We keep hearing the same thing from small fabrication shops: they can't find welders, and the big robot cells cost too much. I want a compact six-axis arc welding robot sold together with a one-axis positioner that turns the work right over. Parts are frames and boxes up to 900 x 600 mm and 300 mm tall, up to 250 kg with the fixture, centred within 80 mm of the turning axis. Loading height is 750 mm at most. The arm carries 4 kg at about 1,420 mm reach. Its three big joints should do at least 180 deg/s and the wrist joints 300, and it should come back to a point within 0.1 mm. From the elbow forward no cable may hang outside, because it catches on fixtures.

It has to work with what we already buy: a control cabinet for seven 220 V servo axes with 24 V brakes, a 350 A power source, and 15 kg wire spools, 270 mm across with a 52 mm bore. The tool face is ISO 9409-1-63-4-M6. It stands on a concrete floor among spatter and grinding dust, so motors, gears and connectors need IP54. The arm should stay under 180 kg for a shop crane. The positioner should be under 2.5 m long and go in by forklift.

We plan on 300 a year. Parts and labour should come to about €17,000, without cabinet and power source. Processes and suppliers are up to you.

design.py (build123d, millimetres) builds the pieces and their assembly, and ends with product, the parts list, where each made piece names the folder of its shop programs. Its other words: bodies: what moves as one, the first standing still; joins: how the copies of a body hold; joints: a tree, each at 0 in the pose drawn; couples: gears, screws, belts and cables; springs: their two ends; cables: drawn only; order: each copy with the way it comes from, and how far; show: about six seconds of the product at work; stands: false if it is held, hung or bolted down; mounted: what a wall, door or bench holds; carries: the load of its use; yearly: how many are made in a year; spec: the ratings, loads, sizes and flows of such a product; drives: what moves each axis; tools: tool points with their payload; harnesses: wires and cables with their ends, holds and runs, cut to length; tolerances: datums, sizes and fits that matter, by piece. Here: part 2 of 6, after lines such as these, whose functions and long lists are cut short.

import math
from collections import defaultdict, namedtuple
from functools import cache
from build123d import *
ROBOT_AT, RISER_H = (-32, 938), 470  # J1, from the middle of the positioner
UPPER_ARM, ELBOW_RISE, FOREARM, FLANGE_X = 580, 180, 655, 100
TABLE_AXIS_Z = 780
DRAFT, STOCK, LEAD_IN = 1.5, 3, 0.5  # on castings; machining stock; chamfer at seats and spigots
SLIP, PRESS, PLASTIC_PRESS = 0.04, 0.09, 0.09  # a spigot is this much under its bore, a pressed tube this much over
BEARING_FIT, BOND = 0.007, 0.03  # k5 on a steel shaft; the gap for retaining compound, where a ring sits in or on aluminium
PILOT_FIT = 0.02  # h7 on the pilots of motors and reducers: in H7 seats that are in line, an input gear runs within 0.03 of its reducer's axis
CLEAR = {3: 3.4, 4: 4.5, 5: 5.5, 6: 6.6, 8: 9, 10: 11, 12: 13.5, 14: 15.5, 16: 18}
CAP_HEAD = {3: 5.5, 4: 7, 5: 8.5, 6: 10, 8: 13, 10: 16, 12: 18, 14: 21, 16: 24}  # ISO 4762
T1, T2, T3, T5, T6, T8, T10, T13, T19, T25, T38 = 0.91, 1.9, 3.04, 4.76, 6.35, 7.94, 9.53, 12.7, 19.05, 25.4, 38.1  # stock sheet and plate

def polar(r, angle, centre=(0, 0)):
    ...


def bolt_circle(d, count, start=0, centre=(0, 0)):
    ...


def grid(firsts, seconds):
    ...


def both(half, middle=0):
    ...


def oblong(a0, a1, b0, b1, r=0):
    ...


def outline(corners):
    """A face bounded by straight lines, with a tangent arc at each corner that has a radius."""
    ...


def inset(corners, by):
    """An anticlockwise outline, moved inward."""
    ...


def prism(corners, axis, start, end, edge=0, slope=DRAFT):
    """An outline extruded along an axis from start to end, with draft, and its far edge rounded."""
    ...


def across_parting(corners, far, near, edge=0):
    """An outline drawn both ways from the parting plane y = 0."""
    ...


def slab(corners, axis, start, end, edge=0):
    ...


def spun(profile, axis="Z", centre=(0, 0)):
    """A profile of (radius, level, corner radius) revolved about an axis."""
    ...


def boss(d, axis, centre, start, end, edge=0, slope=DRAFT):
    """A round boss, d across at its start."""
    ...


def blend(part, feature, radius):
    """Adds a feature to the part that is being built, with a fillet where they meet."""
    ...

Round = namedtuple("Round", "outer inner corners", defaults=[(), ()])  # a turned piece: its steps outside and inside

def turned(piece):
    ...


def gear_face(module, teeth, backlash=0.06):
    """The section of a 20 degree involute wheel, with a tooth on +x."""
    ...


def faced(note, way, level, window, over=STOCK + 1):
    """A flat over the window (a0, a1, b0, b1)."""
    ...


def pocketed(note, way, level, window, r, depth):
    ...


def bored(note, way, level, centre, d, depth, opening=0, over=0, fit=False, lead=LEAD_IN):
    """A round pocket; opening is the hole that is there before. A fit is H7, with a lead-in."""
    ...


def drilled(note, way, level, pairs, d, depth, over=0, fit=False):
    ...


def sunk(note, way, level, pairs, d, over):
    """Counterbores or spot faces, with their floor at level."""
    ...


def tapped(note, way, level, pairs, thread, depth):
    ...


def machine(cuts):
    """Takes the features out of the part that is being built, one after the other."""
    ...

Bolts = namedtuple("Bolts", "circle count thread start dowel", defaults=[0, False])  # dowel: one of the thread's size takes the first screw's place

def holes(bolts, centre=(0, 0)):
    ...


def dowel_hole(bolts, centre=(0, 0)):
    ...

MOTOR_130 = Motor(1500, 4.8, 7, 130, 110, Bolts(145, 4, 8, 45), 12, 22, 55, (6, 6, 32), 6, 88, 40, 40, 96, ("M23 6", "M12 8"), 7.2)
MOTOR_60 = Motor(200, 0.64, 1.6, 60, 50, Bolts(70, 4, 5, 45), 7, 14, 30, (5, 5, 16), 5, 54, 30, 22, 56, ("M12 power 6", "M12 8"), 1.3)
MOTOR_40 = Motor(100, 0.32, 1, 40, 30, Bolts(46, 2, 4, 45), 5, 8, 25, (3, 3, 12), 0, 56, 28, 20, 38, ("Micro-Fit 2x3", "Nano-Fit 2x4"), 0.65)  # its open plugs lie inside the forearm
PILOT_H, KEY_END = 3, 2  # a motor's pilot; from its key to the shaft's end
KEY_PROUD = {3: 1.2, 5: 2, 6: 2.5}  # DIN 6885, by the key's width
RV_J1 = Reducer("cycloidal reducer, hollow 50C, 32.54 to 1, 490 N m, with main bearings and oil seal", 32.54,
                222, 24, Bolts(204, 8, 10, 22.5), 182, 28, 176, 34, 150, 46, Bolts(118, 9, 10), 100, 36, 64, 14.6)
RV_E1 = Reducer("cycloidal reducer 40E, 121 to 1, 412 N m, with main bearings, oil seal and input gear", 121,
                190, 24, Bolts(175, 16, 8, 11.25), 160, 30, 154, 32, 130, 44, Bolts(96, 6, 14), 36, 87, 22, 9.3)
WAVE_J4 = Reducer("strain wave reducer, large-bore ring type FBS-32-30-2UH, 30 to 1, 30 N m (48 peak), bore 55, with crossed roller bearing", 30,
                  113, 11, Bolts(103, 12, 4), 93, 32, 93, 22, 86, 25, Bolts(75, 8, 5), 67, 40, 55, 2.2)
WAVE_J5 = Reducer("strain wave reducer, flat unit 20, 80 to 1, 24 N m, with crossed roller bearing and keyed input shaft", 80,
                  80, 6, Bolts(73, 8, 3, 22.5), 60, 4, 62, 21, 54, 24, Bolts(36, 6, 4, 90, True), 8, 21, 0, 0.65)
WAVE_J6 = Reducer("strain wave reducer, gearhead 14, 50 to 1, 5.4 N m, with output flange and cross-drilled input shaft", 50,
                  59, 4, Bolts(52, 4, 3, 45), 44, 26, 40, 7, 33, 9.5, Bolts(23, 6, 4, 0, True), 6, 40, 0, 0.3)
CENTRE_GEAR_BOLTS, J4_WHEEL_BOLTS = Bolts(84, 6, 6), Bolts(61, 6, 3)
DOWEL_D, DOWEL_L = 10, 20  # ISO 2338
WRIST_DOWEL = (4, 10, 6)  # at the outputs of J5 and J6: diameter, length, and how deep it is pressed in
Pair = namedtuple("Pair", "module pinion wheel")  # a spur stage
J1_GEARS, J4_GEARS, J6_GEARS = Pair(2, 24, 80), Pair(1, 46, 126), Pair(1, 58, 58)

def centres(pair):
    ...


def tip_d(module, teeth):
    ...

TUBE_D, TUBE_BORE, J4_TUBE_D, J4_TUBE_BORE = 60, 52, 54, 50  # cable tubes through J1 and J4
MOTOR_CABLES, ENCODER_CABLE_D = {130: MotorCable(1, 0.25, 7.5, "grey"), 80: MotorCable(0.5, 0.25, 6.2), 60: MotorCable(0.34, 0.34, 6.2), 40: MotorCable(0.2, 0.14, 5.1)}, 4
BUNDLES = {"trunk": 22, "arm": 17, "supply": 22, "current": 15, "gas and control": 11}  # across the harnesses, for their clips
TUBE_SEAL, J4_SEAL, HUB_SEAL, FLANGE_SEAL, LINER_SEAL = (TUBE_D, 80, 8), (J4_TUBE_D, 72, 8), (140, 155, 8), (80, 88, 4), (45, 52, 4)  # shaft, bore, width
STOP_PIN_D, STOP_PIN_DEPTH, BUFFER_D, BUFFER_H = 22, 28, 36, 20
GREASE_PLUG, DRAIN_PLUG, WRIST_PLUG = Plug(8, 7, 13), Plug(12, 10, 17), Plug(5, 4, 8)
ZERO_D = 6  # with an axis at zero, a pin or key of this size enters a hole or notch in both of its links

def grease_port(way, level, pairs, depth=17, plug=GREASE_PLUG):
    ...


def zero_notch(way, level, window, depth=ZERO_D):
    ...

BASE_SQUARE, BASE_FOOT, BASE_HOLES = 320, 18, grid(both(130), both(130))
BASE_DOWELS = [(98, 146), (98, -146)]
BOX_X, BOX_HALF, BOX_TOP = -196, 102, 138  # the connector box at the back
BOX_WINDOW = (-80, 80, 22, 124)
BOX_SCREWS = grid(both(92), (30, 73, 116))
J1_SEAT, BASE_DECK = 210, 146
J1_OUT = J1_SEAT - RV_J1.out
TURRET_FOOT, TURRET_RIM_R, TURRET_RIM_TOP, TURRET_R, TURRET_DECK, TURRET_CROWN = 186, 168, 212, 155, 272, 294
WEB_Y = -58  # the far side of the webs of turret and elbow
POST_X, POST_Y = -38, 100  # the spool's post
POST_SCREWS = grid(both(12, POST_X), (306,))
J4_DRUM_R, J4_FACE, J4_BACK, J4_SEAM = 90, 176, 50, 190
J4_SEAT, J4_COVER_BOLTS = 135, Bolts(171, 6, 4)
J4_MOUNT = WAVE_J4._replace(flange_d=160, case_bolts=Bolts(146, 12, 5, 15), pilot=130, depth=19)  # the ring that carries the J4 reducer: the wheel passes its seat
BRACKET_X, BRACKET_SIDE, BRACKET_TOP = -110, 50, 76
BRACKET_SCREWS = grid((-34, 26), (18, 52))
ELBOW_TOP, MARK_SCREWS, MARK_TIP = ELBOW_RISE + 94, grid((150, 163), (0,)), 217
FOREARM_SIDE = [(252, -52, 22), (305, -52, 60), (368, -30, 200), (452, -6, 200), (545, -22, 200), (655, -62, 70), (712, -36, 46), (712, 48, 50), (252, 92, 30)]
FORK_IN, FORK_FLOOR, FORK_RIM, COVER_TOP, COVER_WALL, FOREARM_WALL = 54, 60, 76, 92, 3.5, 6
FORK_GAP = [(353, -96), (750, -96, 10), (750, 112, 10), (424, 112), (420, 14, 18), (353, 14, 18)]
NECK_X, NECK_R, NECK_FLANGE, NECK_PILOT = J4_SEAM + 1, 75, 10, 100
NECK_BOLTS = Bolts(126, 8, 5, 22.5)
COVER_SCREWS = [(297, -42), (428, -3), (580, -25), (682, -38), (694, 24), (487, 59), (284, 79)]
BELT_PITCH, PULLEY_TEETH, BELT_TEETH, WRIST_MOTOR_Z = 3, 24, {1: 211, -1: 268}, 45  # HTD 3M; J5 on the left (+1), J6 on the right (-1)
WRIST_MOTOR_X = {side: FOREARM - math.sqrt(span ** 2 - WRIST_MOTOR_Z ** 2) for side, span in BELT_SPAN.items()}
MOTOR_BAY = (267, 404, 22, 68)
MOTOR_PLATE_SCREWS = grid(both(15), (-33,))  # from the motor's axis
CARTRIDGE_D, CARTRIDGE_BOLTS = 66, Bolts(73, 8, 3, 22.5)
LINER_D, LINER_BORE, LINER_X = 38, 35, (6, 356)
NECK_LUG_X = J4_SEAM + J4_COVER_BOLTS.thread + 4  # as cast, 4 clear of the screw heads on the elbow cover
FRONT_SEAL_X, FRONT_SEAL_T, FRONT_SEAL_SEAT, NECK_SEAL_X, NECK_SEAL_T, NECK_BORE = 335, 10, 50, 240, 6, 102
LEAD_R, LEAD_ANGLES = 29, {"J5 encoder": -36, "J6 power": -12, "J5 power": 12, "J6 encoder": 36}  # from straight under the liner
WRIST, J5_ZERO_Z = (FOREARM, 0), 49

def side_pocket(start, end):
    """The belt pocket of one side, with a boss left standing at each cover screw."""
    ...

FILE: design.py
@cache
def forearm_skin():
    with BuildPart() as skin:
        add(across_parting(FOREARM_SIDE, *both(FORK_RIM + STOCK)))
        blend(skin, spun([(0, NECK_X - STOCK - 4), (NECK_R, NECK_X - STOCK), (NECK_R, 215, 40), (68, 250, 60), (44, 310, 5), (0, 312)], "X"), 8)
        add(across_parting(oblong(NECK_LUG_X, NECK_LUG_X + 20, -NECK_R - 17, 6 - NECK_R, 4), -9, 9, 2))  # lug under the neck
        for side in (-1, 1):
            add(side_pocket(side * (FORK_RIM + STOCK + 1), side * (FORK_FLOOR + 2)), mode=Mode.SUBTRACT)
    return skin.part


@cache
def forearm_cores():
    seat, way = FRONT_SEAL_SEAT / 2, LINER_D / 2 + 1.5
    with BuildPart() as bay:
        add(slab(inset(FOREARM_SIDE, FOREARM_WALL + 1), "Y", -FORK_IN + 2, FORK_IN - 2))
        add(slab([(346, -99), (760, -99), (760, 120), (417, 120), (413, 20, 12), (346, 20, 22)], "Y", -FORK_IN, FORK_IN), mode=Mode.SUBTRACT)
        add(spun([(0, FRONT_SEAL_X - 1), (seat + 5, FRONT_SEAL_X - 1, 2), (seat + 5, LINER_X[1] - 4, 5), (way - 1, LINER_X[1] + 16), (0, LINER_X[1] + 16)], "X"), mode=Mode.SUBTRACT)  # boss of the front seal
        add(slab(oblong(*both(seat - 3), -2 * seat, 0), "X", LINER_X[1] - 8, FRONT_SEAL_X + 2, 2), mode=Mode.SUBTRACT)  # and its foot
        add(spun([(0, NECK_X - 42), (NECK_PILOT / 2 - STOCK, NECK_X - 40), (NECK_PILOT / 2 - STOCK, NECK_X + 8), (NECK_BORE / 2, NECK_X + 14, 5), (NECK_BORE / 2, NECK_SEAL_X + NECK_SEAL_T + 4, 12), (40, 275, 5),
                  (way, 275), (way, LINER_X[1] + 2), (13, LINER_X[1] + 16), (0, LINER_X[1] + 16)], "X"))
        for side in (-1, 1):
            add(prism(oblong(*MOTOR_BAY, 4), "Y", side * (FORK_IN - 4), side * FORK_RIM, slope=1))
    return [across_parting(FORK_GAP, *both(FORK_IN), 8) + bay.part]


def fork_side_cuts(side, bore, bolts):
    way, floor, x = "+Y" if side > 0 else "-Y", side * FORK_FLOOR, WRIST_MOTOR_X[side]
    return [faced("rim", way, side * FORK_RIM, (250, 714, -62, 92), 7),
            tapped("cover", way, side * FORK_RIM, COVER_SCREWS, 4, 10),
            bored("flange seat", way, floor, WRIST, 81, 0, over=FORK_RIM - FORK_FLOOR),
            bored("pitch axis", way, floor, WRIST, bore, FORK_FLOOR - FORK_IN + 1, fit=True),
            tapped("flange", way, floor, holes(bolts, WRIST), 3, 8),
            pocketed("seat of the motor plate", way, floor + 3 * side, (*both(29, x), WRIST_MOTOR_Z - 42, WRIST_MOTOR_Z + 22), 5, 3),
            tapped("motor plate", way, floor, [(x + a, WRIST_MOTOR_Z + b) for a, b in MOTOR_PLATE_SCREWS], 4, 10),
            *neck_scallops(way)]


def neck_scallops(way):
    """Pockets for the two screws of the neck that face that way."""
    across = NECK_BOLTS.circle / 2 * math.sin(math.radians(NECK_BOLTS.start))
    return [pocketed("scallop", way, int(way[0] + "1") * NECK_R, (NECK_X + NECK_FLANGE, 249, *both(10.5, at)), 5, 22) for at in both(across)]


FOREARM_CUTS = [
    *fork_side_cuts(1, WAVE_J5.nose_d, WAVE_J5.case_bolts),
    *fork_side_cuts(-1, CARTRIDGE_D, CARTRIDGE_BOLTS),
    *neck_scallops("+Z"),
    drilled("dot that the zero mark points at", "+Z", NECK_R, [(MARK_TIP, 0)], 3, 2.5),
    zero_notch("+Z", J5_ZERO_Z + ZERO_D, (*both(ZERO_D / 2, FOREARM), *both(ZERO_D, -FORK_IN + 2))),
    *neck_scallops("-Z"),
    faced("neck", "-X", NECK_X, (*both(NECK_R + 1), *both(NECK_R + 1)), 6),
    bored("pilot", "-X", NECK_X, (0, 0), NECK_PILOT, 15, NECK_PILOT - 2 * STOCK, fit=True),
    sunk("seat of the front seal", "-X", FRONT_SEAL_X + FRONT_SEAL_T, [(0, 0)], FRONT_SEAL_SEAT, FRONT_SEAL_T + 3),
    drilled("neck screws", "-X", NECK_X, holes(NECK_BOLTS), CLEAR[5], NECK_FLANGE + 1),
]


def make_forearm():
    with BuildPart() as forearm:
        add(forearm_skin())
        add(forearm_cores(), mode=Mode.SUBTRACT)
        machine(FOREARM_CUTS)
    return forearm.part


COVER_PARTING, COVER_SEAT = FORK_RIM - 2, FORK_RIM + 4  # the joint face as cast; under the screws' heads


@cache
def cover_skin(side):
    return prism(inset(FOREARM_SIDE, 2), "Y", side * COVER_PARTING, side * COVER_TOP, 7)


@cache
def cover_cores(side):
    with BuildPart() as room:
        add(prism(inset(FOREARM_SIDE, FOREARM_WALL + 0.5), "Y", side * COVER_PARTING, side * (COVER_TOP - COVER_WALL), 3))
        add([boss(15, "Y", at, side * COVER_TOP, side * (FORK_RIM - 4)) for at in COVER_SCREWS], mode=Mode.SUBTRACT)
        add(prism(inset(FOREARM_SIDE, 26), "Y", side * COVER_PARTING, side * (COVER_PARTING - 20), slope=5))
    return [room.part]


def cover_cuts(side):
    outside, inside = ("+Y", "-Y")[::side]
    return [faced("joint face", inside, side * FORK_RIM, (250, 714, -62, 92), 3),
            drilled("screw holes", inside, side * FORK_RIM, COVER_SCREWS, CLEAR[4], 6),
            sunk("screw heads", outside, side * COVER_SEAT, COVER_SCREWS, 9, COVER_TOP - COVER_SEAT)]


def make_forearm_cover(side):
    with BuildPart() as cover:
        add(cover_skin(side))
        add(cover_cores(side), mode=Mode.SUBTRACT)
        machine(cover_cuts(side))
    return cover.part


# ---------------------------------------------------------------- wrist body
J6_OFFSET = centres(J6_GEARS)  # the J6 gearhead lies this far beside the bore
OFFSET_AXIS = (0, J6_OFFSET)
WRIST_R, WRIST_BARREL_R, WRIST_BLOCK = 52, 36, 48
ROLLER_BEARING, CHEEK_BEARING, SMALL_BEARING = (50, 80, 13), (50, 65, 7), (8, 22, 7)  # bore, outside, width
BEARING_X, SMALL_SEAT = 75, SMALL_BEARING[1] + BOND
WRIST_FACE = BEARING_X - T5
J5_OUT = FORK_FLOOR + WAVE_J5.flange - WAVE_J5.out
NEAR_CHEEK, FAR_CHEEK, GEAR_FLOOR, GEAR_LID, GEAR_ROOM_D, GEAR_WIDTH = 31, -21, -34, -43, 62, 6
CHEEK_GEARS = Pair(1, 24, 34)  # pitch gear and cross gear, and the idler between them: 5.8 m/s at the top speed of J6
IDLER_AXIS, IDLER_PIN_L = (0, centres(CHEEK_GEARS)), 18
J6_SEAT, NOSE_FLOOR = 48, 54
SCREW_WAY, SCREW_WAY_TAP = (10, 10), 12.5  # the set screws that shut the ways to the J5 output screws: they draw up in the thread's run-out, under the gear room's floor
NOSE_SCREWS = [polar(48, angle) for angle in range(135, 406, 45)]
NOSE_DOWELS = [polar(48, angle) for angle in (202.5, 337.5)]
LID_SCREWS, LID_DOWELS = [(38, -32), (38, 86), (36, 29), (-31, 30)], [(40, -18), (40, 72)]
DOWEL_SLIP_HOLE = 3.02  # lid and bearing housing slip over their standard dowels: a stock oversize reamer
CHEEK_SIDE = [(-42, -41, 40), (60, -44), (60, J6_OFFSET + 37), (-36, J6_OFFSET + 35, 34)]
LID_FRONT = 46
# Grease goes into the nose from above and leaves by the front plate; into the bevel room from above, and leaves under the cheek.
WRIST_GREASE = [("+Z", J6_OFFSET + WRIST_BARREL_R - 0.6, [(59, 0)], 6), ("+Z", J6_OFFSET + 24, [(8, 0)], 13), ("-Z", -41.5, [(8, GEAR_FLOOR - 3)], 17)]


@cache
def wrist_skin():
    face = WRIST_FACE + STOCK
    with BuildPart() as cheek:
        add(slab([CHEEK_SIDE[0], (face, -44), (face, J6_OFFSET + 37.5), CHEEK_SIDE[3]], "Y", 0, -60))
        add(prism(oblong(-50, FAR_CHEEK + 2, -70, 120), "X", face, -50, slope=1.1), mode=Mode.INTERSECT)
    with BuildPart() as ear:
        add(slab([(-33, -33, 32), (face, -36), (face, 36), (-33, 33, 32)], "Y", 0, 60))
        add(prism(oblong(NEAR_CHEEK - 5, J5_OUT + 5.5, -70, 70), "X", face, -50, slope=1.1), mode=Mode.INTERSECT)
    with BuildPart() as skin:
        add(boss(2 * WRIST_R, "X", (0, 0), face, WRIST_BLOCK, 3, slope=1.1))
        add(spun([(0, face), (WRIST_BARREL_R, face), (WRIST_BARREL_R - 1, 34, 20), (18, -16, 12), (0, -16)], "X", OFFSET_AXIS))
        add([cheek.part, ear.part])
        add(slab([(-15, J6_OFFSET - 15, 14), (30, J6_OFFSET - 17), (30, J6_OFFSET + 17), (-15, J6_OFFSET + 15, 14)], "Y", -2, -30))  # round the cross shaft
    return skin.part


WRIST_CUTS = [
    faced("front", "+X", WRIST_FACE, (-54, 54, -54, 98), 7),
    *[bored("room of ring gear and pinion", "+X", WRIST_FACE, at, GEAR_ROOM_D, WRIST_FACE - NOSE_FLOOR) for at in ((0, 0), OFFSET_AXIS)],
    bored("cable way", "+X", NOSE_FLOOR, (0, 0), LINER_SEAL[0] + 3, 8),
    bored("seal seat", "+X", NOSE_FLOOR, (0, 0), *LINER_SEAL[1:], LINER_SEAL[0] + 3, fit=True),
    bored("room of the gearhead's flange", "+X", NOSE_FLOOR, OFFSET_AXIS, WAVE_J6.flange_d + 1, NOSE_FLOOR - J6_SEAT),
    bored("gearhead pilot", "+X", J6_SEAT, OFFSET_AXIS, WAVE_J6.pilot, WAVE_J6.depth + 1, fit=True),
    sunk("room of the bevel pair", "+X", -10, [OFFSET_AXIS], 21, 32),
    tapped("gearhead", "+X", J6_SEAT, holes(WAVE_J6.case_bolts, OFFSET_AXIS), 3, 7),
    tapped("bearing housing", "+X", WRIST_FACE, NOSE_SCREWS, 3, 11),
    drilled("dowels", "+X", WRIST_FACE, NOSE_DOWELS, 3, 6, fit=True),
    bored("ear", "+Y", J5_OUT + 2, (0, 0), 72, 0, over=4),
    bored("output spigot", "+Y", J5_OUT + 2, (0, 0), WAVE_J5.out_d, 2, fit=True),
    drilled("output screws", "+Y", J5_OUT, holes(WAVE_J5.out_bolts), CLEAR[4], J5_OUT - NEAR_CHEEK + 1),
    drilled("output dowel", "+Y", J5_OUT, dowel_hole(WAVE_J5.out_bolts), WRIST_DOWEL[0], WRIST_DOWEL[2] + 1, fit=True),
    pocketed("seat of the gear lid", "-Y", -WRIST_R, (-52, LID_FRONT + 1, -54, 106), 9, WRIST_R + GEAR_LID),
    *[bored("gear room", "-Y", GEAR_LID, at, d, GEAR_FLOOR - GEAR_LID) for at, d in (((0, 0), 50), (IDLER_AXIS, 39), (OFFSET_AXIS, 36))],
    drilled("idler pin", "-Y", GEAR_FLOOR, [IDLER_AXIS], SMALL_BEARING[0], IDLER_PIN_L + GEAR_LID - GEAR_FLOOR + 0.6, fit=True),
    drilled("grease way from the bevel room", "-Y", GEAR_FLOOR, [(15, J6_OFFSET)], 3, 25),
    tapped("ways to the output screws", "-Y", GEAR_FLOOR, holes(WAVE_J5.out_bolts), SCREW_WAY[0], SCREW_WAY_TAP),
    sunk("output screws", "-Y", NEAR_CHEEK, holes(WAVE_J5.out_bolts), 8, 6),
    sunk("way of the bevel gear", "-Y", -4, [OFFSET_AXIS], 19, -4 - GEAR_FLOOR),
    bored("seat of the cross shaft's bearings", "-Y", GEAR_FLOOR, OFFSET_AXIS, SMALL_SEAT, 2 * SMALL_BEARING[2], 19, fit=True),
    tapped("gear lid", "-Y", GEAR_LID, LID_SCREWS, 3, 8),
    drilled("dowels", "-Y", GEAR_LID, LID_DOWELS, 3, 8, fit=True),
    *[cut for port in WRIST_GREASE for cut in grease_port(*port, WRIST_PLUG)],
]


def make_wrist_body():
    with BuildPart() as wrist:
        add(wrist_skin())
        machine(WRIST_CUTS)
    return wrist.part


# ---------------------------------------------------------------- turned pieces and gears of the arm
Teeth = namedtuple("Teeth", "module count start end")


def lathed(piece, cuts=(), teeth=None, keyway=None):
    """A turned piece with its hobbed teeth, its keyway for a motor's shaft (DIN 6885) and its holes."""
    with BuildPart() as part:
        add(turned(piece))
        if teeth:
            with BuildSketch(Plane.XY.offset(teeth.start)):
                Circle(tip_d(teeth.module, teeth.count) / 2 + 2)
                add(gear_face(teeth.module, teeth.count, BACKLASH), mode=Mode.SUBTRACT)
            extrude(amount=teeth.end - teeth.start, mode=Mode.SUBTRACT)
        if keyway:
            add(slab(oblong(0, keyway_top(keyway), *both(keyway.key[0] / 2)), "Z", piece.outer[0], piece.outer[-1]), mode=Mode.SUBTRACT)
        machine(cuts)
    return part.part


def keyway_top(motor):
    return motor.shaft / 2 + KEY_PROUD[motor.key[0]] + 0.3


def flat(corners, thickness, round_holes=(), windows=(), cuts=()):
    """A cut plate: its outline, holes as (places, diameter), windows as outlines, and what is machined afterwards."""
    with BuildPart() as plate:
        with BuildSketch():
            add(outline(corners)) if isinstance(corners, list) else Circle(corners / 2)
            for places, d in round_holes:
                with Locations(*places):
                    Circle(d / 2, mode=Mode.SUBTRACT)
            for window in windows:
                add(outline(window), mode=Mode.SUBTRACT)
        extrude(amount=thickness)
        machine(cuts)
    return plate.part


BACKLASH, SHOULDER_H = 0.08, PILOT_H + 1
# Lip seals run on hardened and ground tracks, and go on over a long taper.
J1_TUBE_TOP, J1_LEDGE, J1_LEDGE_BORE = TURRET_CROWN + 6, BASE_DECK + 9, TUBE_BORE - 4
J1_TUBE = Round((BASE_DECK + 3, TUBE_D + PRESS, J1_OUT, TUBE_D, J1_TUBE_TOP), (BASE_DECK + 3, J1_LEDGE_BORE, J1_LEDGE, TUBE_BORE, J1_TUBE_TOP), {(TUBE_D, J1_TUBE_TOP): (2, 5)})
# The liner stands loose on the tube's ledge. The harness turns it by the bung, so it neither rubs on steel nor gathers its twist there. It fills 28 % of the liner.
J1_LINER_BORE, J1_LINER_FOOT, J1_LINER_TOP = 42, BASE_DECK - 6, J1_TUBE_TOP + 2
J1_LINER = Round((J1_LINER_FOOT, J1_LEDGE_BORE - 0.5, J1_LEDGE, TUBE_BORE - 0.4, J1_LINER_TOP - 80, TUBE_BORE - 0.8, J1_LINER_TOP),
                 (J1_LINER_FOOT, J1_LINER_BORE, J1_LINER_TOP), {(J1_LINER_BORE, J1_LINER_FOOT): 2})
TUBE_BUNG = Round((J1_LINER_TOP - 20, J1_LINER_BORE + 3, J1_LINER_TOP, 50, J1_LINER_TOP + 3), (J1_LINER_TOP - 20, BUNDLES["trunk"] + 1, J1_LINER_TOP + 3))  # its twelve holes are drawn as one
J1_WHEEL_Z = J1_SEAT + RV_J1.tail
J1_WHEEL, J1_WHEEL_TEETH = Round((-3, tip_d(2, J1_GEARS.wheel), 13), (-3, RV_J1.input_d, 0, RV_J1.bore, 13)), Teeth(2, J1_GEARS.wheel, -3, 13)
J1_WHEEL_CUTS = [drilled("screw holes", "+Z", 13, holes(CENTRE_GEAR_BOLTS), CLEAR[6], 14)]
J1_PINION, J1_PINION_TEETH = Round((0, 36, 66, tip_d(2, J1_GEARS.pinion), 84), (0, MOTOR_130.shaft, 72, 32, 84)), Teeth(2, J1_GEARS.pinion, 66, 84)
J4_WHEEL, J4_WHEEL_TEETH = Round((-3, tip_d(1, J4_GEARS.wheel), 7), (-3, WAVE_J4.input_d, 0, WAVE_J4.bore, 7)), Teeth(1, J4_GEARS.wheel, -3, 7)
J4_WHEEL_CUTS = [drilled("screw holes", "+Z", 7, holes(J4_WHEEL_BOLTS), CLEAR[J4_WHEEL_BOLTS.thread], 8)]
J4_PINION, J4_PINION_TEETH = Round((0, 28, 69, tip_d(1, J4_GEARS.pinion), 81), (0, MOTOR_60.shaft, 32, 21, 81)), Teeth(1, J4_GEARS.pinion, 69, 81)
J4_OUT = J4_SEAT + WAVE_J4.out
J4_RING = Round((-J4_MOUNT.depth, J4_MOUNT.pilot - SLIP, 0, J4_MOUNT.flange_d, J4_MOUNT.flange), (-J4_MOUNT.depth, WAVE_J4.pilot, 0, WAVE_J4.flange_d + 2, J4_MOUNT.flange))
J4_RING_CUTS = [drilled("screw holes", "+Z", J4_MOUNT.flange, holes(J4_MOUNT.case_bolts), CLEAR[5], J4_MOUNT.flange + 1), tapped("reducer case", "+Z", 0, holes(WAVE_J4.case_bolts), 4, 12)]
SLEEVE_X, SLEEVE_BORE = (170, J4_SEAM - 4), 134
HUB_SLEEVE = Round((SLEEVE_X[0], HUB_SEAL[0], SLEEVE_X[1]), (SLEEVE_X[0], SLEEVE_BORE, SLEEVE_X[1]), {(HUB_SEAL[0], SLEEVE_X[0]): (1.5, 5)})  # it enters its seal from the air side
J4_HUB = Round((J4_OUT - 2, 100, SLEEVE_X[0], SLEEVE_BORE + PRESS, SLEEVE_X[1], HUB_SEAL[0], NECK_X, NECK_PILOT - SLIP, NECK_X + 4),
               (J4_OUT - 2, WAVE_J4.out_d, J4_OUT, J4_TUBE_D, NECK_X, J4_TUBE_BORE + 0.4, NECK_X + 4))
J4_HUB_SEAT = J4_OUT + 12
J4_HUB_CUTS = [drilled("output screws", "+Z", NECK_X + 4, holes(WAVE_J4.out_bolts), CLEAR[5], NECK_X + 5 - J4_OUT), sunk("output screws", "+Z", J4_HUB_SEAT, holes(WAVE_J4.out_bolts), 10, NECK_X + 4 - J4_HUB_SEAT),
               tapped("forearm", "+Z", NECK_X, holes(NECK_BOLTS), 5, 12)]
J4_TUBE = Round((J4_BACK - 6, J4_TUBE_D, J4_OUT, J4_TUBE_D + PRESS, NECK_X), (J4_BACK - 6, J4_TUBE_BORE, NECK_X), {(J4_TUBE_D, J4_BACK - 6): (0.7, 2)})  # the spacer's cone leads it into the seal
ELBOW_COVER = Round((J4_FACE - 3, J4_MOUNT.flange_d + 1.8, J4_FACE, 2 * J4_DRUM_R, J4_SEAM), (J4_FACE - 3, HUB_SEAL[1], J4_SEAM - 4, HUB_SEAL[0] + 2, J4_SEAM))
ELBOW_COVER_CUTS = [drilled("screw holes", "+Z", J4_SEAM, holes(J4_COVER_BOLTS), CLEAR[4], J4_SEAM - J4_FACE + 1)]
SPACER_X, SPACER_T, COLLAR_T, SPACER_GAP, SPACER_PIN = (J4_TUBE.outer[0], J4_HUB.outer[-1]), 10, 9, 24, 3.5
COLLAR_D = J4_TUBE_D - 0.6
SPACER = Round((-SPACER_T, J4_TUBE_BORE + PLASTIC_PRESS, 0, COLLAR_D, COLLAR_T), (-SPACER_T, LINER_D + 0.2, COLLAR_T), {(COLLAR_D, COLLAR_T): (2, 5)})
SPACER_CUTS = [tapped("pin screw", "+X", COLLAR_D / 2, [(0, SPACER_PIN)], 4, 10), pocketed("gap", "+Z", COLLAR_T, (-33, -9, *both(SPACER_GAP / 2)), 5, SPACER_T + COLLAR_T + 0.3)]
LINER_CUTS = [drilled("pin screws", "+X", LINER_D / 2, [(0, x + a - LINER_X[0]) for x, a in zip(SPACER_X, both(SPACER_PIN))], CLEAR[4], 4)]
CARTRIDGE = Round((-10, 30, -6, 80, 0, CARTRIDGE_D - SLIP, 5.5, 54, 8, CHEEK_BEARING[0] - BOND, 15), (-10, SMALL_SEAT, -3, 19, 8, SMALL_SEAT, 15))
CARTRIDGE_CUTS = [drilled("screw holes", "-Z", -6, holes(CARTRIDGE_BOLTS), CLEAR[3], 7)]
J6_TIP, GEAR_Y, JOURNAL = tip_d(1, J6_GEARS.wheel), GEAR_LID + 1.5, SMALL_BEARING[0] + BEARING_FIT
CHEEK_TEETH, CHEEK_TIP = Teeth(1, CHEEK_GEARS.pinion, GEAR_Y, GEAR_Y + GEAR_WIDTH), tip_d(1, CHEEK_GEARS.pinion)
IDLER_TEETH = Teeth(1, CHEEK_GEARS.wheel, GEAR_LID + 1, GEAR_FLOOR - 1)  # as wide as its bearing, which has a shim on each side
IDLER = Round((IDLER_TEETH.start, tip_d(1, CHEEK_GEARS.wheel), IDLER_TEETH.end), (IDLER_TEETH.start, SMALL_BEARING[1] - 0.012, IDLER_TEETH.end))  # tolerance M6, for an outer ring that turns
PULLEY_Y, BEVEL_BACK, BEVEL_BORE, BEVEL_PIN_D, BEVEL_PIN_Z = 71, 20, 6, 2, 4
PITCH_GEAR = Round((-87, 7.98, -70, JOURNAL, -45, 11, GEAR_Y, CHEEK_TIP, GEAR_Y + GEAR_WIDTH))
KEY_Y = FORK_FLOOR + MOTOR_40.shaft_length - KEY_END  # the outer end of the keys of all four pulleys
PITCH_GEAR_CUTS = [pocketed("keyway", "+X", 4, (*both(MOTOR_40.key[0] / 2 - 0.01), -KEY_Y, MOTOR_40.key[2] - KEY_Y), 1.45, MOTOR_40.key[1] - KEY_PROUD[3])]
CROSS_GEAR = Round((GEAR_Y, CHEEK_TIP, GEAR_Y + GEAR_WIDTH, 11, GEAR_FLOOR, JOURNAL, -BEVEL_BACK, BEVEL_BORE - 0.02, -9))
CROSS_GEAR_CUTS = [drilled("cross pin", "+X", BEVEL_BORE / 2, [(0, BEVEL_PIN_Z - BEVEL_BACK)], BEVEL_PIN_D, BEVEL_BORE + 1, fit=True)]
# The J6 pinion is a scissor gear. Its front half, the lash gear, turns freely on the rear one's hub, under a retainer. Four springs of 39 N, half sunk
# in each, hold the halves on opposite flanks with 3.3 N m: the mesh has no play, and gives way to runout and wear. A pin through both halves keeps
# their teeth in line until the ring gear is in; it is then drawn out through the front plate's grease outlet.
J6_OUT = J6_SEAT + WAVE_J6.out
LASH_TURN = math.degrees(BACKLASH / (J6_OFFSET / 2))  # of each half, off the middle of the gap
NOSE_TEETH, NOSE_SPLIT, LASH_PILOT, LASH_SEAT, LASH_FLOAT, RETAINER_D = Teeth(1, J6_GEARS.wheel, J6_OUT - 1, 67.5), 62, 30, 64.5, 0.1, 33.5
PINION_TEETH, LASH_TEETH = NOSE_TEETH._replace(end=NOSE_SPLIT), NOSE_TEETH._replace(start=NOSE_SPLIT)
Spring = namedtuple("Spring", "wire outer active_coils free_length fitted_length")
LASH_SPRING, LASH_SPRING_R, LASH_SPRING_ANGLES = Spring(0.9, 5, 6, 12.5, 10.1), 21.5, (0, 90, 180, 270)
SPRING_SEAT, SPRING_ROOM, SETTING_D = 5, 8, 3  # from a spring's middle to the two ends of its pocket, which takes it unloaded; the setting pin
SETTING_HOLES = bolt_circle(2 * LASH_SPRING_R, 4, 45)


def spring_pockets(way, sense):
    """sense: the way round that the springs push this half."""
    corners = [Vector(r, sense * along) for r, along in zip(both(LASH_SPRING.outer / 2 + 1, LASH_SPRING_R), (SPRING_SEAT, -SPRING_ROOM))]
    windows = [[corner.rotate(Axis.Z, angle) for corner in corners] for angle in LASH_SPRING_ANGLES]
    return [pocketed("spring pocket", way, NOSE_SPLIT, (a.X, b.X, a.Y, b.Y), 1.25, LASH_SPRING.outer / 2 + 0.1) for a, b in windows]


J6_PINION = Round((NOSE_TEETH.start, J6_TIP, NOSE_SPLIT, LASH_PILOT - SLIP, LASH_SEAT), (NOSE_TEETH.start, WAVE_J6.out_d, J6_OUT, 8, LASH_SEAT),
                  {(WAVE_J6.out_d, NOSE_TEETH.start): (0.3, 0.3), (LASH_PILOT - SLIP, LASH_SEAT): (0.3, 0.3)})
J6_PINION_POCKETS, LASH_GEAR_POCKETS = spring_pockets("+Z", 1), spring_pockets("-Z", -1)
J6_PINION_CUTS = [drilled("screw holes", "+Z", LASH_SEAT, holes(WAVE_J6.out_bolts), CLEAR[4], 9), drilled("dowel hole", "+Z", LASH_SEAT, dowel_hole(WAVE_J6.out_bolts), 4, 9, fit=True),
                  drilled("setting pin", "+Z", NOSE_SPLIT, SETTING_HOLES[:1], SETTING_D, 7, fit=True)]
LASH_GEAR = Round((NOSE_SPLIT, J6_TIP, NOSE_TEETH.end), (NOSE_SPLIT, LASH_PILOT, LASH_SEAT - LASH_FLOAT, RETAINER_D + 1, NOSE_TEETH.end),
                  {(LASH_PILOT, z): (0.3, 0.3) for z in (NOSE_SPLIT, LASH_SEAT - LASH_FLOAT)})
LASH_GEAR_CUTS = [drilled("setting pin and pin spanner", "+Z", NOSE_TEETH.end, SETTING_HOLES, SETTING_D, 7, fit=True)]
RING_BOLTS, FLANGE_BORE = Bolts(43, 6, 3), 37
LINER_TAIL, LINER_END = WRIST_BLOCK - 1, FLANGE_X - 7
FLANGE_LINER = Round((LINER_TAIL, LINER_SEAL[0], NOSE_FLOOR + 0.7, 54, NOSE_TEETH.start, FLANGE_BORE - BOND, LINER_END), (LINER_TAIL, LINER_BORE, LINER_END),
                     {(LINER_SEAL[0], LINER_TAIL): (1.5, 4), (LINER_BORE, LINER_TAIL): 3, (FLANGE_BORE - BOND, LINER_END): (0.3, 0.3), (LINER_BORE, LINER_END): (0.3, 0.3)})
RING_GEAR = Round((NOSE_TEETH.start, J6_TIP, NOSE_TEETH.end, 55, BEARING_X),
                  (NOSE_TEETH.start, 49.5, NOSE_SPLIT, FLANGE_BORE + 0.3, BEARING_X - 2.15, ROLLER_BEARING[0] + PILOT_FIT, BEARING_X))  # clear of the spigot's end, so it clamps the inner ring

RING_GEAR_CUTS = [drilled("screw holes", "-Z", NOSE_SPLIT, holes(RING_BOLTS), CLEAR[3], 12)]
BEARING_END = BEARING_X + ROLLER_BEARING[2]
TOOL_BOLTS, TOOL_PILOT, TOOL_DOWEL = Bolts(63, 4, 6, 45), 40, [(0, 31.5)]  # ISO 9409-1-63-4-M6
TOOL_FLANGE = Round((BEARING_X - 2, ROLLER_BEARING[0] - BEARING_FIT, BEARING_END, 56, BEARING_END + 2.3, FLANGE_SEAL[0], FLANGE_X), (BEARING_X - 2, FLANGE_BORE, FLANGE_X - 6.5, TOOL_PILOT, FLANGE_X))
TOOL_FLANGE_CUTS = [tapped("tool screws", "+Z", FLANGE_X, holes(TOOL_BOLTS), 6, 12), drilled("tool dowel", "+Z", FLANGE_X, TOOL_DOWEL, 6, 6.5, fit=True),
                    tapped("ring gear", "-Z", BEARING_X - 2, holes(RING_BOLTS), 3, 7), drilled("zero dot", "+Y", FLANGE_SEAL[0] / 2, [(0, FLANGE_X - 3)], 3, 1.5)]
NOSE_START, NOSE_END = BEARING_X + 0.2, FLANGE_X - 6  # the housing stands off the front plate, so its screws clamp the bearing's split outer ring
NOSE_SEAT = NOSE_END - 3.2
BEARING_HOUSING = Round((NOSE_START, 2 * WRIST_R, NOSE_END), (NOSE_START, ROLLER_BEARING[1] + BOND, BEARING_END, 72, NOSE_END - FLANGE_SEAL[2], FLANGE_SEAL[1], NOSE_END))
BEARING_HOUSING_CUTS = [drilled("screw holes", "-Z", NOSE_START, NOSE_SCREWS, CLEAR[3], NOSE_END - BEARING_X + 1), drilled("dowel holes", "-Z", NOSE_START, NOSE_DOWELS, DOWEL_SLIP_HOLE, 6, fit=True),
                        sunk("screw heads", "+Z", NOSE_SEAT, NOSE_SCREWS, 6, NOSE_END - NOSE_SEAT), zero_notch("+Z", NOSE_END, (*both(ZERO_D / 2), *both(ZERO_D, WRIST_R)), 2)]
NOSE_PLATE = [(-52, -52, 51), (52, -52, 51), (52, 24, 30), (36, 44, 20), (36, J6_OFFSET + 36, 35), (-50, J6_OFFSET + 37, 5)]
NOSE_PLUG = [(-across, J6_OFFSET + up) for up, across in SETTING_HOLES[:1]]
NOSE_PLATE_CUTS = [drilled("screw holes", "+Z", T5, NOSE_SCREWS, CLEAR[3], T5 + 1), drilled("dowel holes", "+Z", T5, NOSE_DOWELS, 3.3, T5 + 1),
                   tapped("grease outlet, and way of the setting pin", "+Z", T5, NOSE_PLUG, WRIST_PLUG.thread, T5 + 2)]
LID_SIDE, LID_T = [CHEEK_SIDE[0], (LID_FRONT, -43, 3), (LID_FRONT, J6_OFFSET + 36.5, 3), CHEEK_SIDE[3]], T10
GEAR_LID_CUTS = [bored("bearing seat", "+Z", LID_T, (0, 0), CHEEK_BEARING[1] + BOND, LID_T - 1.5, GEAR_ROOM_D, fit=True),
                 drilled("screw holes", "+Z", LID_T, LID_SCREWS, CLEAR[3], LID_T + 0.5),
                 sunk("screw heads", "+Z", 6, LID_SCREWS, 6.5, LID_T - 6), drilled("dowel holes", "+Z", LID_T, LID_DOWELS, DOWEL_SLIP_HOLE, LID_T + 0.5, fit=True),
                 zero_notch("+Z", LID_T, (*both(ZERO_D / 2), J5_ZERO_Z - 3, J5_ZERO_Z + 20), 2)]
MOTOR_PLATE_CUTS = [tapped("motor screws", "+Z", T5, holes(MOTOR_40.bolts), 4, T5 + 2)]


def make_j1_cable_tube():
    return lathed(J1_TUBE)


def make_j1_liner():
    return lathed(J1_LINER)


def make_j1_centre_gear():
    return lathed(J1_WHEEL, J1_WHEEL_CUTS, J1_WHEEL_TEETH)


def make_j1_pinion():
    return lathed(J1_PINION, teeth=J1_PINION_TEETH, keyway=MOTOR_130)


def make_j4_wheel():
    return lathed(J4_WHEEL, J4_WHEEL_CUTS, J4_WHEEL_TEETH)


def make_j4_pinion():
    return lathed(J4_PINION, teeth=J4_PINION_TEETH, keyway=MOTOR_60)


def make_j4_reducer_ring():
    return lathed(J4_RING, J4_RING_CUTS)


def make_hub_sleeve():
    return lathed(HUB_SLEEVE)


def make_j4_hub():
    return lathed(J4_HUB, J4_HUB_CUTS)


def make_j4_hollow_shaft():
    return lathed(J4_TUBE)


def make_elbow_cover():
    return lathed(ELBOW_COVER, ELBOW_COVER_CUTS)


def make_cable_liner():
    return flat(LINER_D, LINER_X[1] - LINER_X[0], [([(0, 0)], LINER_BORE)], cuts=LINER_CUTS)


def make_liner_spacer():
    """A C-ring: the leads of the wrist motors pass through its gap. Its collar bears on the shaft's end and is pinned to the liner."""
    return lathed(SPACER, SPACER_CUTS)


def make_front_seal():
    """Its wall is squeezed by a quarter between liner and seat."""
    return flat(FRONT_SEAL_SEAT + 2, FRONT_SEAL_T, [([(0, 0)], LINER_D - 2)])


def lead_hole(name, r=LEAD_R):
    return polar(r, LEAD_ANGLES[name] - 90)


def make_neck_seal():
    """Each lead has a hole of its own, 1 under its size."""
    leads = [([lead_hole(name)], (MOTOR_CABLES[MOTOR_40.square].d if "power" in name else ENCODER_CABLE_D) - 1) for name in LEAD_ANGLES]
    return flat(NECK_BORE + 4, NECK_SEAL_T, [([(0, 0)], LINER_D - 2), *leads])


def make_j6_input_housing():
    return lathed(CARTRIDGE, CARTRIDGE_CUTS)


def make_pitch_gear():
    return lathed(PITCH_GEAR, PITCH_GEAR_CUTS, CHEEK_TEETH)


def make_idler():
    return lathed(IDLER, teeth=IDLER_TEETH)


def make_cross_gear():
    return lathed(CROSS_GEAR, CROSS_GEAR_CUTS, CHEEK_TEETH)


def make_j6_pinion():
    return lathed(J6_PINION, J6_PINION_POCKETS + J6_PINION_CUTS, PINION_TEETH)


def make_lash_gear():
    return lathed(LASH_GEAR, LASH_GEAR_POCKETS + LASH_GEAR_CUTS, LASH_TEETH)


def make_lash_spring():
    return flat(LASH_SPRING.outer, LASH_SPRING.fitted_length, [([(0, 0)], LASH_SPRING.outer - 2 * LASH_SPRING.wire)])


def make_lash_retainer():
    return flat(RETAINER_D, T1, [(holes(WAVE_J6.out_bolts), CLEAR[4])])


def make_ring_gear():
    return lathed(RING_GEAR, RING_GEAR_CUTS, NOSE_TEETH)


def make_tool_flange():
    return lathed(TOOL_FLANGE, TOOL_FLANGE_CUTS)


def make_flange_liner():
    """Keeps the torch cable off the ring gear. Its tail carries the rear seal's track, and has a bell mouth for the cable."""
    return lathed(FLANGE_LINER)


def make_flange_bearing_housing():
    return lathed(BEARING_HOUSING, BEARING_HOUSING_CUTS)


def make_wrist_front_plate():
    return flat(NOSE_PLATE, T5, [([(0, 0)], 70)], cuts=NOSE_PLATE_CUTS)


def make_wrist_gear_lid():
    return flat(LID_SIDE, LID_T, [([(0, 0)], GEAR_ROOM_D)], cuts=GEAR_LID_CUTS)


def make_motor_plate():
    """Its slots set the belt's tension."""
    slots = [oblong(*both(4.5, a), *both(2.4, b), 2.3) for a, b in MOTOR_PLATE_SCREWS]
    return flat(oblong(-24, 24, -40, 21, 4), T5, [([(0, 0)], MOTOR_40.pilot + 0.3)], slots, MOTOR_PLATE_CUTS)


def make_hub_cap(hub):
    return flat(hub.d - 5, T3, [(holes(hub.cap_bolts), CLEAR[4]), ([(0, 0)], GREASE_PLUG.collar + 2)])


def make_zero_mark():
    return flat([(143, -9, 3), (206, -9, 3), (MARK_TIP, 0, 2), (206, 9, 3), (143, 9, 3)], T6, cuts=MARK_CUTS)


MARK_CUTS = [drilled("screw holes", "+Z", T6, MARK_SCREWS, CLEAR[4], T6 + 1)]
BUFFER = Round((0, BUFFER_D, BUFFER_H), (0, STOP_PIN_D, BUFFER_H))
STOP_PIN = Round((-STOP_PIN_DEPTH, STOP_PIN_D + 0.05, BUFFER_H, 26, BUFFER_H + 1.5))


def make_buffer():
    return lathed(BUFFER)


def make_stop_pin():
    return lathed(STOP_PIN)


# ---------------------------------------------------------------- connector plate and encoder board
Socket = namedtuple("Socket", "at screws cutout body")  # a heavy-duty bulkhead housing: its place, and its sizes along its length
MOTOR_SOCKET, ENCODER_SOCKET = SOCKETS = Socket((-28, 43), 103, 82, 93), Socket((-34, 104), 83, 60, 73)  # Han 16B and 10B
SOCKET_W, SOCKET_LEVER_W, CUTOUT_W = 43, 57, 35
PANEL = oblong(-99, 99, 14, 132, 6)
BOARD_AT, BOARD_SIZE, BOARD_T, BOARD_GAP = (44, 74), (64, 56), 1.6, 10  # 4 clear of the cast window
BOARD_HOLES = grid(both(27.5), both(23.5))
# The battery box stands on the plate's outer face, on its own gasket; two screws free its lid, and its leads go in through a bush.
BATTERY_AT, BATTERY_BOX, BATTERY_LID_T = (63, 93), (46, 70, 23), 3
BATTERY_SCREWS, BATTERY_LID_SCREWS, BATTERY_BUSH, BATTERY_BUSH_D = grid(both(11), both(20)), grid((0,), both(31)), (0, 20), 8
BOARD_POSTS = [(BOARD_AT[0] + a, BOARD_AT[1] + b) for a, b in BOARD_HOLES]
PLATE_EARTH = (42, 32)
GASKET_T = 1.5
PANEL_INSIDE = BOX_X - 0.8 * GASKET_T  # the gasket is squeezed by a fifth
PANEL_FACE = PANEL_INSIDE - T6


def socket_screws(socket, centre=(0, 0)):
    return grid(both(socket.screws / 2, centre[0]), both(16, centre[1]))


def shifted(pairs, centre):
    return [(centre[0] + a, centre[1] + b) for a, b in pairs]


def battery_seat(centre, thickness):
    return [drilled("battery box", "+Z", thickness, shifted(pairs, centre), d, thickness + 3) for pairs, d in ((BATTERY_SCREWS, CLEAR[3]), ([BATTERY_BUSH], BATTERY_BUSH_D + 0.5))]


SOCKET_SCREWS = [pair for socket in SOCKETS for pair in socket_screws(socket, socket.at)]
CONNECTOR_PLATE_CUTS = [tapped("sockets and earth", "+Z", T6, [*SOCKET_SCREWS, PLATE_EARTH], 4, T6 + 2),
                        tapped("board posts", "+Z", T6, BOARD_POSTS, 3, T6 + 2), drilled("screw holes", "+Z", T6, BOX_SCREWS, CLEAR[5], T6 + 1), *battery_seat(BATTERY_AT, T6)]


def make_connector_plate():
    cutouts = [oblong(*both(socket.cutout / 2, socket.at[0]), *both(CUTOUT_W / 2, socket.at[1]), 2) for socket in SOCKETS]
    return flat(PANEL, T6, [], cutouts, CONNECTOR_PLATE_CUTS)


def make_connector_gasket():
    return flat(PANEL, GASKET_T, [(BOX_SCREWS, CLEAR[5])], [oblong(*BOX_WINDOW, 4)])


def make_encoder_board():
    return flat(oblong(*both(BOARD_SIZE[0] / 2), *both(BOARD_SIZE[1] / 2)), BOARD_T, [(BOARD_HOLES, 3.2)])


# ---------------------------------------------------------------- riser
FLOOR_PLATE, FLOOR_ANCHORS, FLOOR_HOLE = 550, grid(both(238), both(238)), 22
FLOOR_CUTS = [drilled("anchor holes", "+Z", T19, FLOOR_ANCHORS, FLOOR_HOLE, T19 + 2)]
RISER_TUBE, RISER_WALL, RISER_TOP = 220, 8, 340
FACED_19, FACED_25 = 17.5, 24  # what is left of these plates on the mounting faces of a weldment, which are milled after welding
RISER_TOP_CLIP, RISER_COLUMN_CLIP = (-103, -158), (-45, -220)  # hold the welding supply, under the top's right edge and behind the column
RISER_COLUMN_CUTS = [tapped("cable clip", "-X", -RISER_TUBE / 2, shifted([RISER_COLUMN_CLIP], (0, RISER_H - T19)), 6, RISER_WALL + 2)]
RISER_TOP_CUTS = [faced("seat of the robot", "+Z", FACED_25, (*both(RISER_TOP / 2), *both(RISER_TOP / 2)), 2), tapped("robot base", "+Z", FACED_25, BASE_HOLES, 16, T25 + 4),
                  drilled("dowels", "+Z", FACED_25, BASE_DOWELS, DOWEL_D, DOWEL_L / 2, fit=True), tapped("cable clip", "-Z", 0, [RISER_TOP_CLIP], 6, 12)]


def box_tube(w, h, wall, length, cuts=()):
    """A length of hollow section, along z."""
    return flat(oblong(*both(w / 2), *both(h / 2), 2 * wall), length, windows=[oblong(*both(w / 2 - wall), *both(h / 2 - wall), wall)], cuts=cuts)


def make_floor_plate():
    return flat(oblong(*both(FLOOR_PLATE / 2), *both(FLOOR_PLATE / 2), 35), T19, [([(0, 0)], FLOOR_HOLE)], cuts=FLOOR_CUTS)


RISER_COLUMN = (RISER_TUBE, RISER_TUBE, RISER_WALL, RISER_H - T19 - FACED_25)


def make_riser_column():
    return box_tube(*RISER_COLUMN, RISER_COLUMN_CUTS)


def make_riser_top():
    return flat(oblong(*both(RISER_TOP / 2), *both(RISER_TOP / 2), 25), FACED_25, [([(0, 0)], 120)], cuts=RISER_TOP_CUTS)


# ---------------------------------------------------------------- feeder bracket, spool carrier, torch adapter
SHELF_Z, SHELF_END, SHELF_Y = 68, -452, (-59, 80)
SHELF_X = BRACKET_X - T6
BRACKET_BOTTOM, GUSSET_END = -58, -315
FEEDER_X, FEEDER_Y, FEEDER_Z = (-364, -146), (-68, 80), (90, 274)
FEEDER_FEET = grid((-340, -170), (-30, 24))
FEEDER_BUSH = Round((0, 12, T6, 30, FEEDER_Z[0] - SHELF_Z), (0, CLEAR[8] - 0.5, FEEDER_Z[0] - SHELF_Z))
POST_W, POST_D, POST_Z = 50, 30, (282, 500)
POST_WALL, POST_HOLES = 3, [(x - POST_X, z - POST_Z[0]) for x, z in POST_SCREWS]
POST_CUTS = [drilled("screw holes", "-Y", -POST_D / 2, POST_HOLES, CLEAR[8], 2 * POST_WALL), drilled("ways of the heads", "+Y", POST_D / 2, POST_HOLES, CAP_HEAD[8] + 0.5, 2 * POST_WALL)]
SPOOL_POST = (POST_W, POST_D, POST_WALL, POST_Z[1] - POST_Z[0])
SPOOL_AT, SPOOL_D, SPOOL_W, SPOOL_BORE, SPOOL_Y = (-78, 562), 270, 100, 52, 152
CARRIER_Y = POST_Y + POST_D + T8
GUARD_R, GUARD_T, GUARD_W, GUARD_ARC = 153, 3, 118, (-134, 118)
GUARD_BOLTS = Bolts(90, 3, 5, 30)
GUIDE_FROM, GUIDE_SLOPE, GUIDE_L, GUIDE_W = (-185, 716), 18, 160, 78  # the arm that holds the wire conduit
GUIDE_HOLE = (GUIDE_L - 24, 54)
TORCH_BOLTS, ADAPTER_END = Bolts(76, 4, 4), FLANGE_X + 35
TORCH_ADAPTER = Round((FLANGE_X - 5, TOOL_PILOT - SLIP, FLANGE_X, 80, FLANGE_X + 12, 88, ADAPTER_END), (FLANGE_X - 5, 35, ADAPTER_END))
ADAPTER_SEAT = FLANGE_X + 15
ADAPTER_CUTS = [drilled("flange screws", "+Z", ADAPTER_END, holes(TOOL_BOLTS), CLEAR[6], 36), sunk("flange screws", "+Z", ADAPTER_SEAT, holes(TOOL_BOLTS), 13, ADAPTER_END - ADAPTER_SEAT),
                tapped("torch", "+Z", ADAPTER_END, holes(TORCH_BOLTS), 4, 12), drilled("dowel hole", "-Z", FLANGE_X, TOOL_DOWEL, 6, 8, fit=True)]


def make_bracket_back():
    return flat(oblong(WEB_Y - 2, BRACKET_SIDE + 2, BRACKET_BOTTOM, SHELF_Z + T6, 3), T6, [(BRACKET_SCREWS, CLEAR[8])])


def make_bracket_shelf():
    corners = [(SHELF_X, SHELF_Y[0], 6), (SHELF_X, SHELF_Y[1], 6), (SHELF_END, SHELF_Y[1], 14), (SHELF_END, SHELF_Y[0], 14)]
    return flat(corners, T6, [(FEEDER_FEET, 12.4)], [oblong(-430, -385, -40, 48, 10), oblong(-305, -205, WEB_Y + T5, 14, 10)])


def make_bracket_gusset():
    slots = [[(SHELF_X - 16, SHELF_Z - low, 3), (SHELF_X - 16, SHELF_Z - low + 17, 3), (SHELF_X - far + 26, SHELF_Z - 15, 3), (SHELF_X - far, SHELF_Z - 15, 3)] for low, far in ((60, 86), (98, 145))]
    return flat([(SHELF_X, SHELF_Z), (GUSSET_END, SHELF_Z), (GUSSET_END, SHELF_Z - 8), (SHELF_X - 14, BRACKET_BOTTOM), (SHELF_X, BRACKET_BOTTOM)], T5, windows=slots)


def make_feeder_bush():
    return lathed(FEEDER_BUSH)


def make_spool_post():
    return box_tube(*SPOOL_POST, POST_CUTS)


def make_spool_carrier():
    (x, z), end = SPOOL_AT, polar(70, 180 + GUIDE_SLOPE, GUIDE_FROM)
    corners = [(POST_X - 18, 430, 3), (POST_X + 18, 430, 3), (POST_X + 18, z + 30, 20), GUIDE_FROM, end, (x - 62, z, 30)]
    return flat(corners, T8, [([SPOOL_AT], CLEAR[12])], cuts=CARRIER_CUTS)


CARRIER_CUTS = [tapped("guard", "+Z", T8, holes(GUARD_BOLTS, SPOOL_AT), 5, T8 + 2)]


def make_conduit_arm():
    """Its inner edge is set back, so that the J3 motor passes when the arm leans right back."""
    corners = [(0, 0), (70, 0), (84, 26, 10), (GUIDE_L, 26, 18), (GUIDE_L, GUIDE_W, 18), (0, GUIDE_W, 10)]
    return flat(corners, T6, [([GUIDE_HOLE], CLEAR[12])], [oblong(24, 108, 41, 63, 10)])


def make_guard_back():
    return flat(2 * (GUARD_R + GUARD_T), GUARD_T, [([(0, 0)], 62), (holes(GUARD_BOLTS), CLEAR[5])])


def make_guard_band():
    with BuildPart() as band:
        with BuildSketch(Plane.XZ):
            add(outline(oblong(GUARD_R, GUARD_R + GUARD_T, 0, GUARD_W)))
        revolve(axis=Axis.Z, revolution_arc=GUARD_ARC[1] - GUARD_ARC[0])
    return band.part


def make_torch_adapter():
    return lathed(TORCH_ADAPTER, ADAPTER_CUTS)


# ---------------------------------------------------------------- positioner, in the product's frame
BED_HALF, BED_SIDE, BED_TOP = 1100, 265, 165
BED_UNDER = BED_TOP - T10
POCKET_X, POCKET_Z, FORK_POCKET = 435, 92, (150, 100, 6, 2 * BED_SIDE)
FOOT_W, FOOT_Y, GUSSET_H = 190, (215, 368), 140
FOOT_X = (-BED_HALF + FOOT_W / 2, 0, BED_HALF - FOOT_W / 2)
BED_SEAM = -385  # the top is two plates, butt-welded
PAD_TOP = BED_TOP + FACED_19
COLUMN_FOOT = PAD_TOP + FACED_19
Column = namedtuple("Column", "pad foot x half top bolts")
HEAD = Column((-BED_HALF, -785), (-BED_HALF, -790), (-1085, -815), 212, 550, grid((-1070, -945, -820), both(240)))
PILLOW_H = 49.2  # UCP208; it stands on a shim
TAIL = Column((815, BED_HALF), (850, BED_HALF), (872, 1076), 172, TABLE_AXIS_Z - PILLOW_H - T2, grid((885, 1065), both(220)))
HEAD_BACK, HEAD_FRONT, HEAD_RING, HEAD_TOP, HEAD_SOLE = -1098, -828, -806, 992, 20
HEAD_BOLTS = grid((-1045, -945, -852), both(184))
HEAD_POCKETS, HEAD_POCKET_TOP, HEAD_POCKET_Y, HEAD_POCKET_EAVE = [(-1080, -912), (-886, -800)], 762, 152, 680  # their roofs slope in, down to the eave
HEAD_SEAM_X, HEAD_SEAM_W, HEAD_SEAM_DEPTH = HEAD_FRONT - 24, 5, 1.5  # runs over the top and down to the pockets
RATING_PLATE = (-999, -918, 362, 416)
HEAD_COVER_SCREWS = grid(both(192), (790, 930)) + grid(both(136), (575,)) + grid(both(100), (975,))
EYE_BOLTS = [(-1062, -64), (-896, 64)]
E1_AXIS = (0, TABLE_AXIS_Z)
E1_SEAT = HEAD_RING - RV_E1.flange
E1_OUT, E1_PAD = E1_SEAT + RV_E1.out, E1_SEAT - RV_E1.tail - SHOULDER_H
HEAD_CLAMPS = bolt_circle(86, 8, 0, E1_AXIS)  # hold the casting on the mill, and are bored away
E1_WALL, E1_GREASE, E1_DRAIN = 27, [(72, TABLE_AXIS_Z)], [(0, 23)]  # the outlet is in the faceplate, and is reached through the hanger
PanelSocket = namedtuple("PanelSocket", "at d")
E1_SOCKETS, PANEL_SOCKET_SCREWS = {"Power socket": PanelSocket((-95, 715), 23), "Signal socket": PanelSocket((95, 715), 17)}, Bolts(31, 4, 3, 45)
HAND_HOLE, SOCKET_PLATE_SCREWS = (-122, 122, 688, 836), grid((-133, 0, 133), (677, 847))  # to the plugs of the motor and the grease inlet
SOCKET_PLATE_X = HEAD_BACK - T13 - T3
E1_BATTERY_AT = (95, 790)
HEAD_EARTH, HEAD_EARTH_Y = [(-1050, 820)], HEAD.half - 1  # for the cell's earthing cable
FACEPLATE_D, FACEPLATE_T, FACEPLATE_WALL, FACEPLATE_SINK = 384, 37, 21, 8
E1_ZERO_D, E1_ZERO = 8, polar(FACEPLATE_D / 2 + 1, 148)  # a pin in the headstock faces a notch in the faceplate's rim
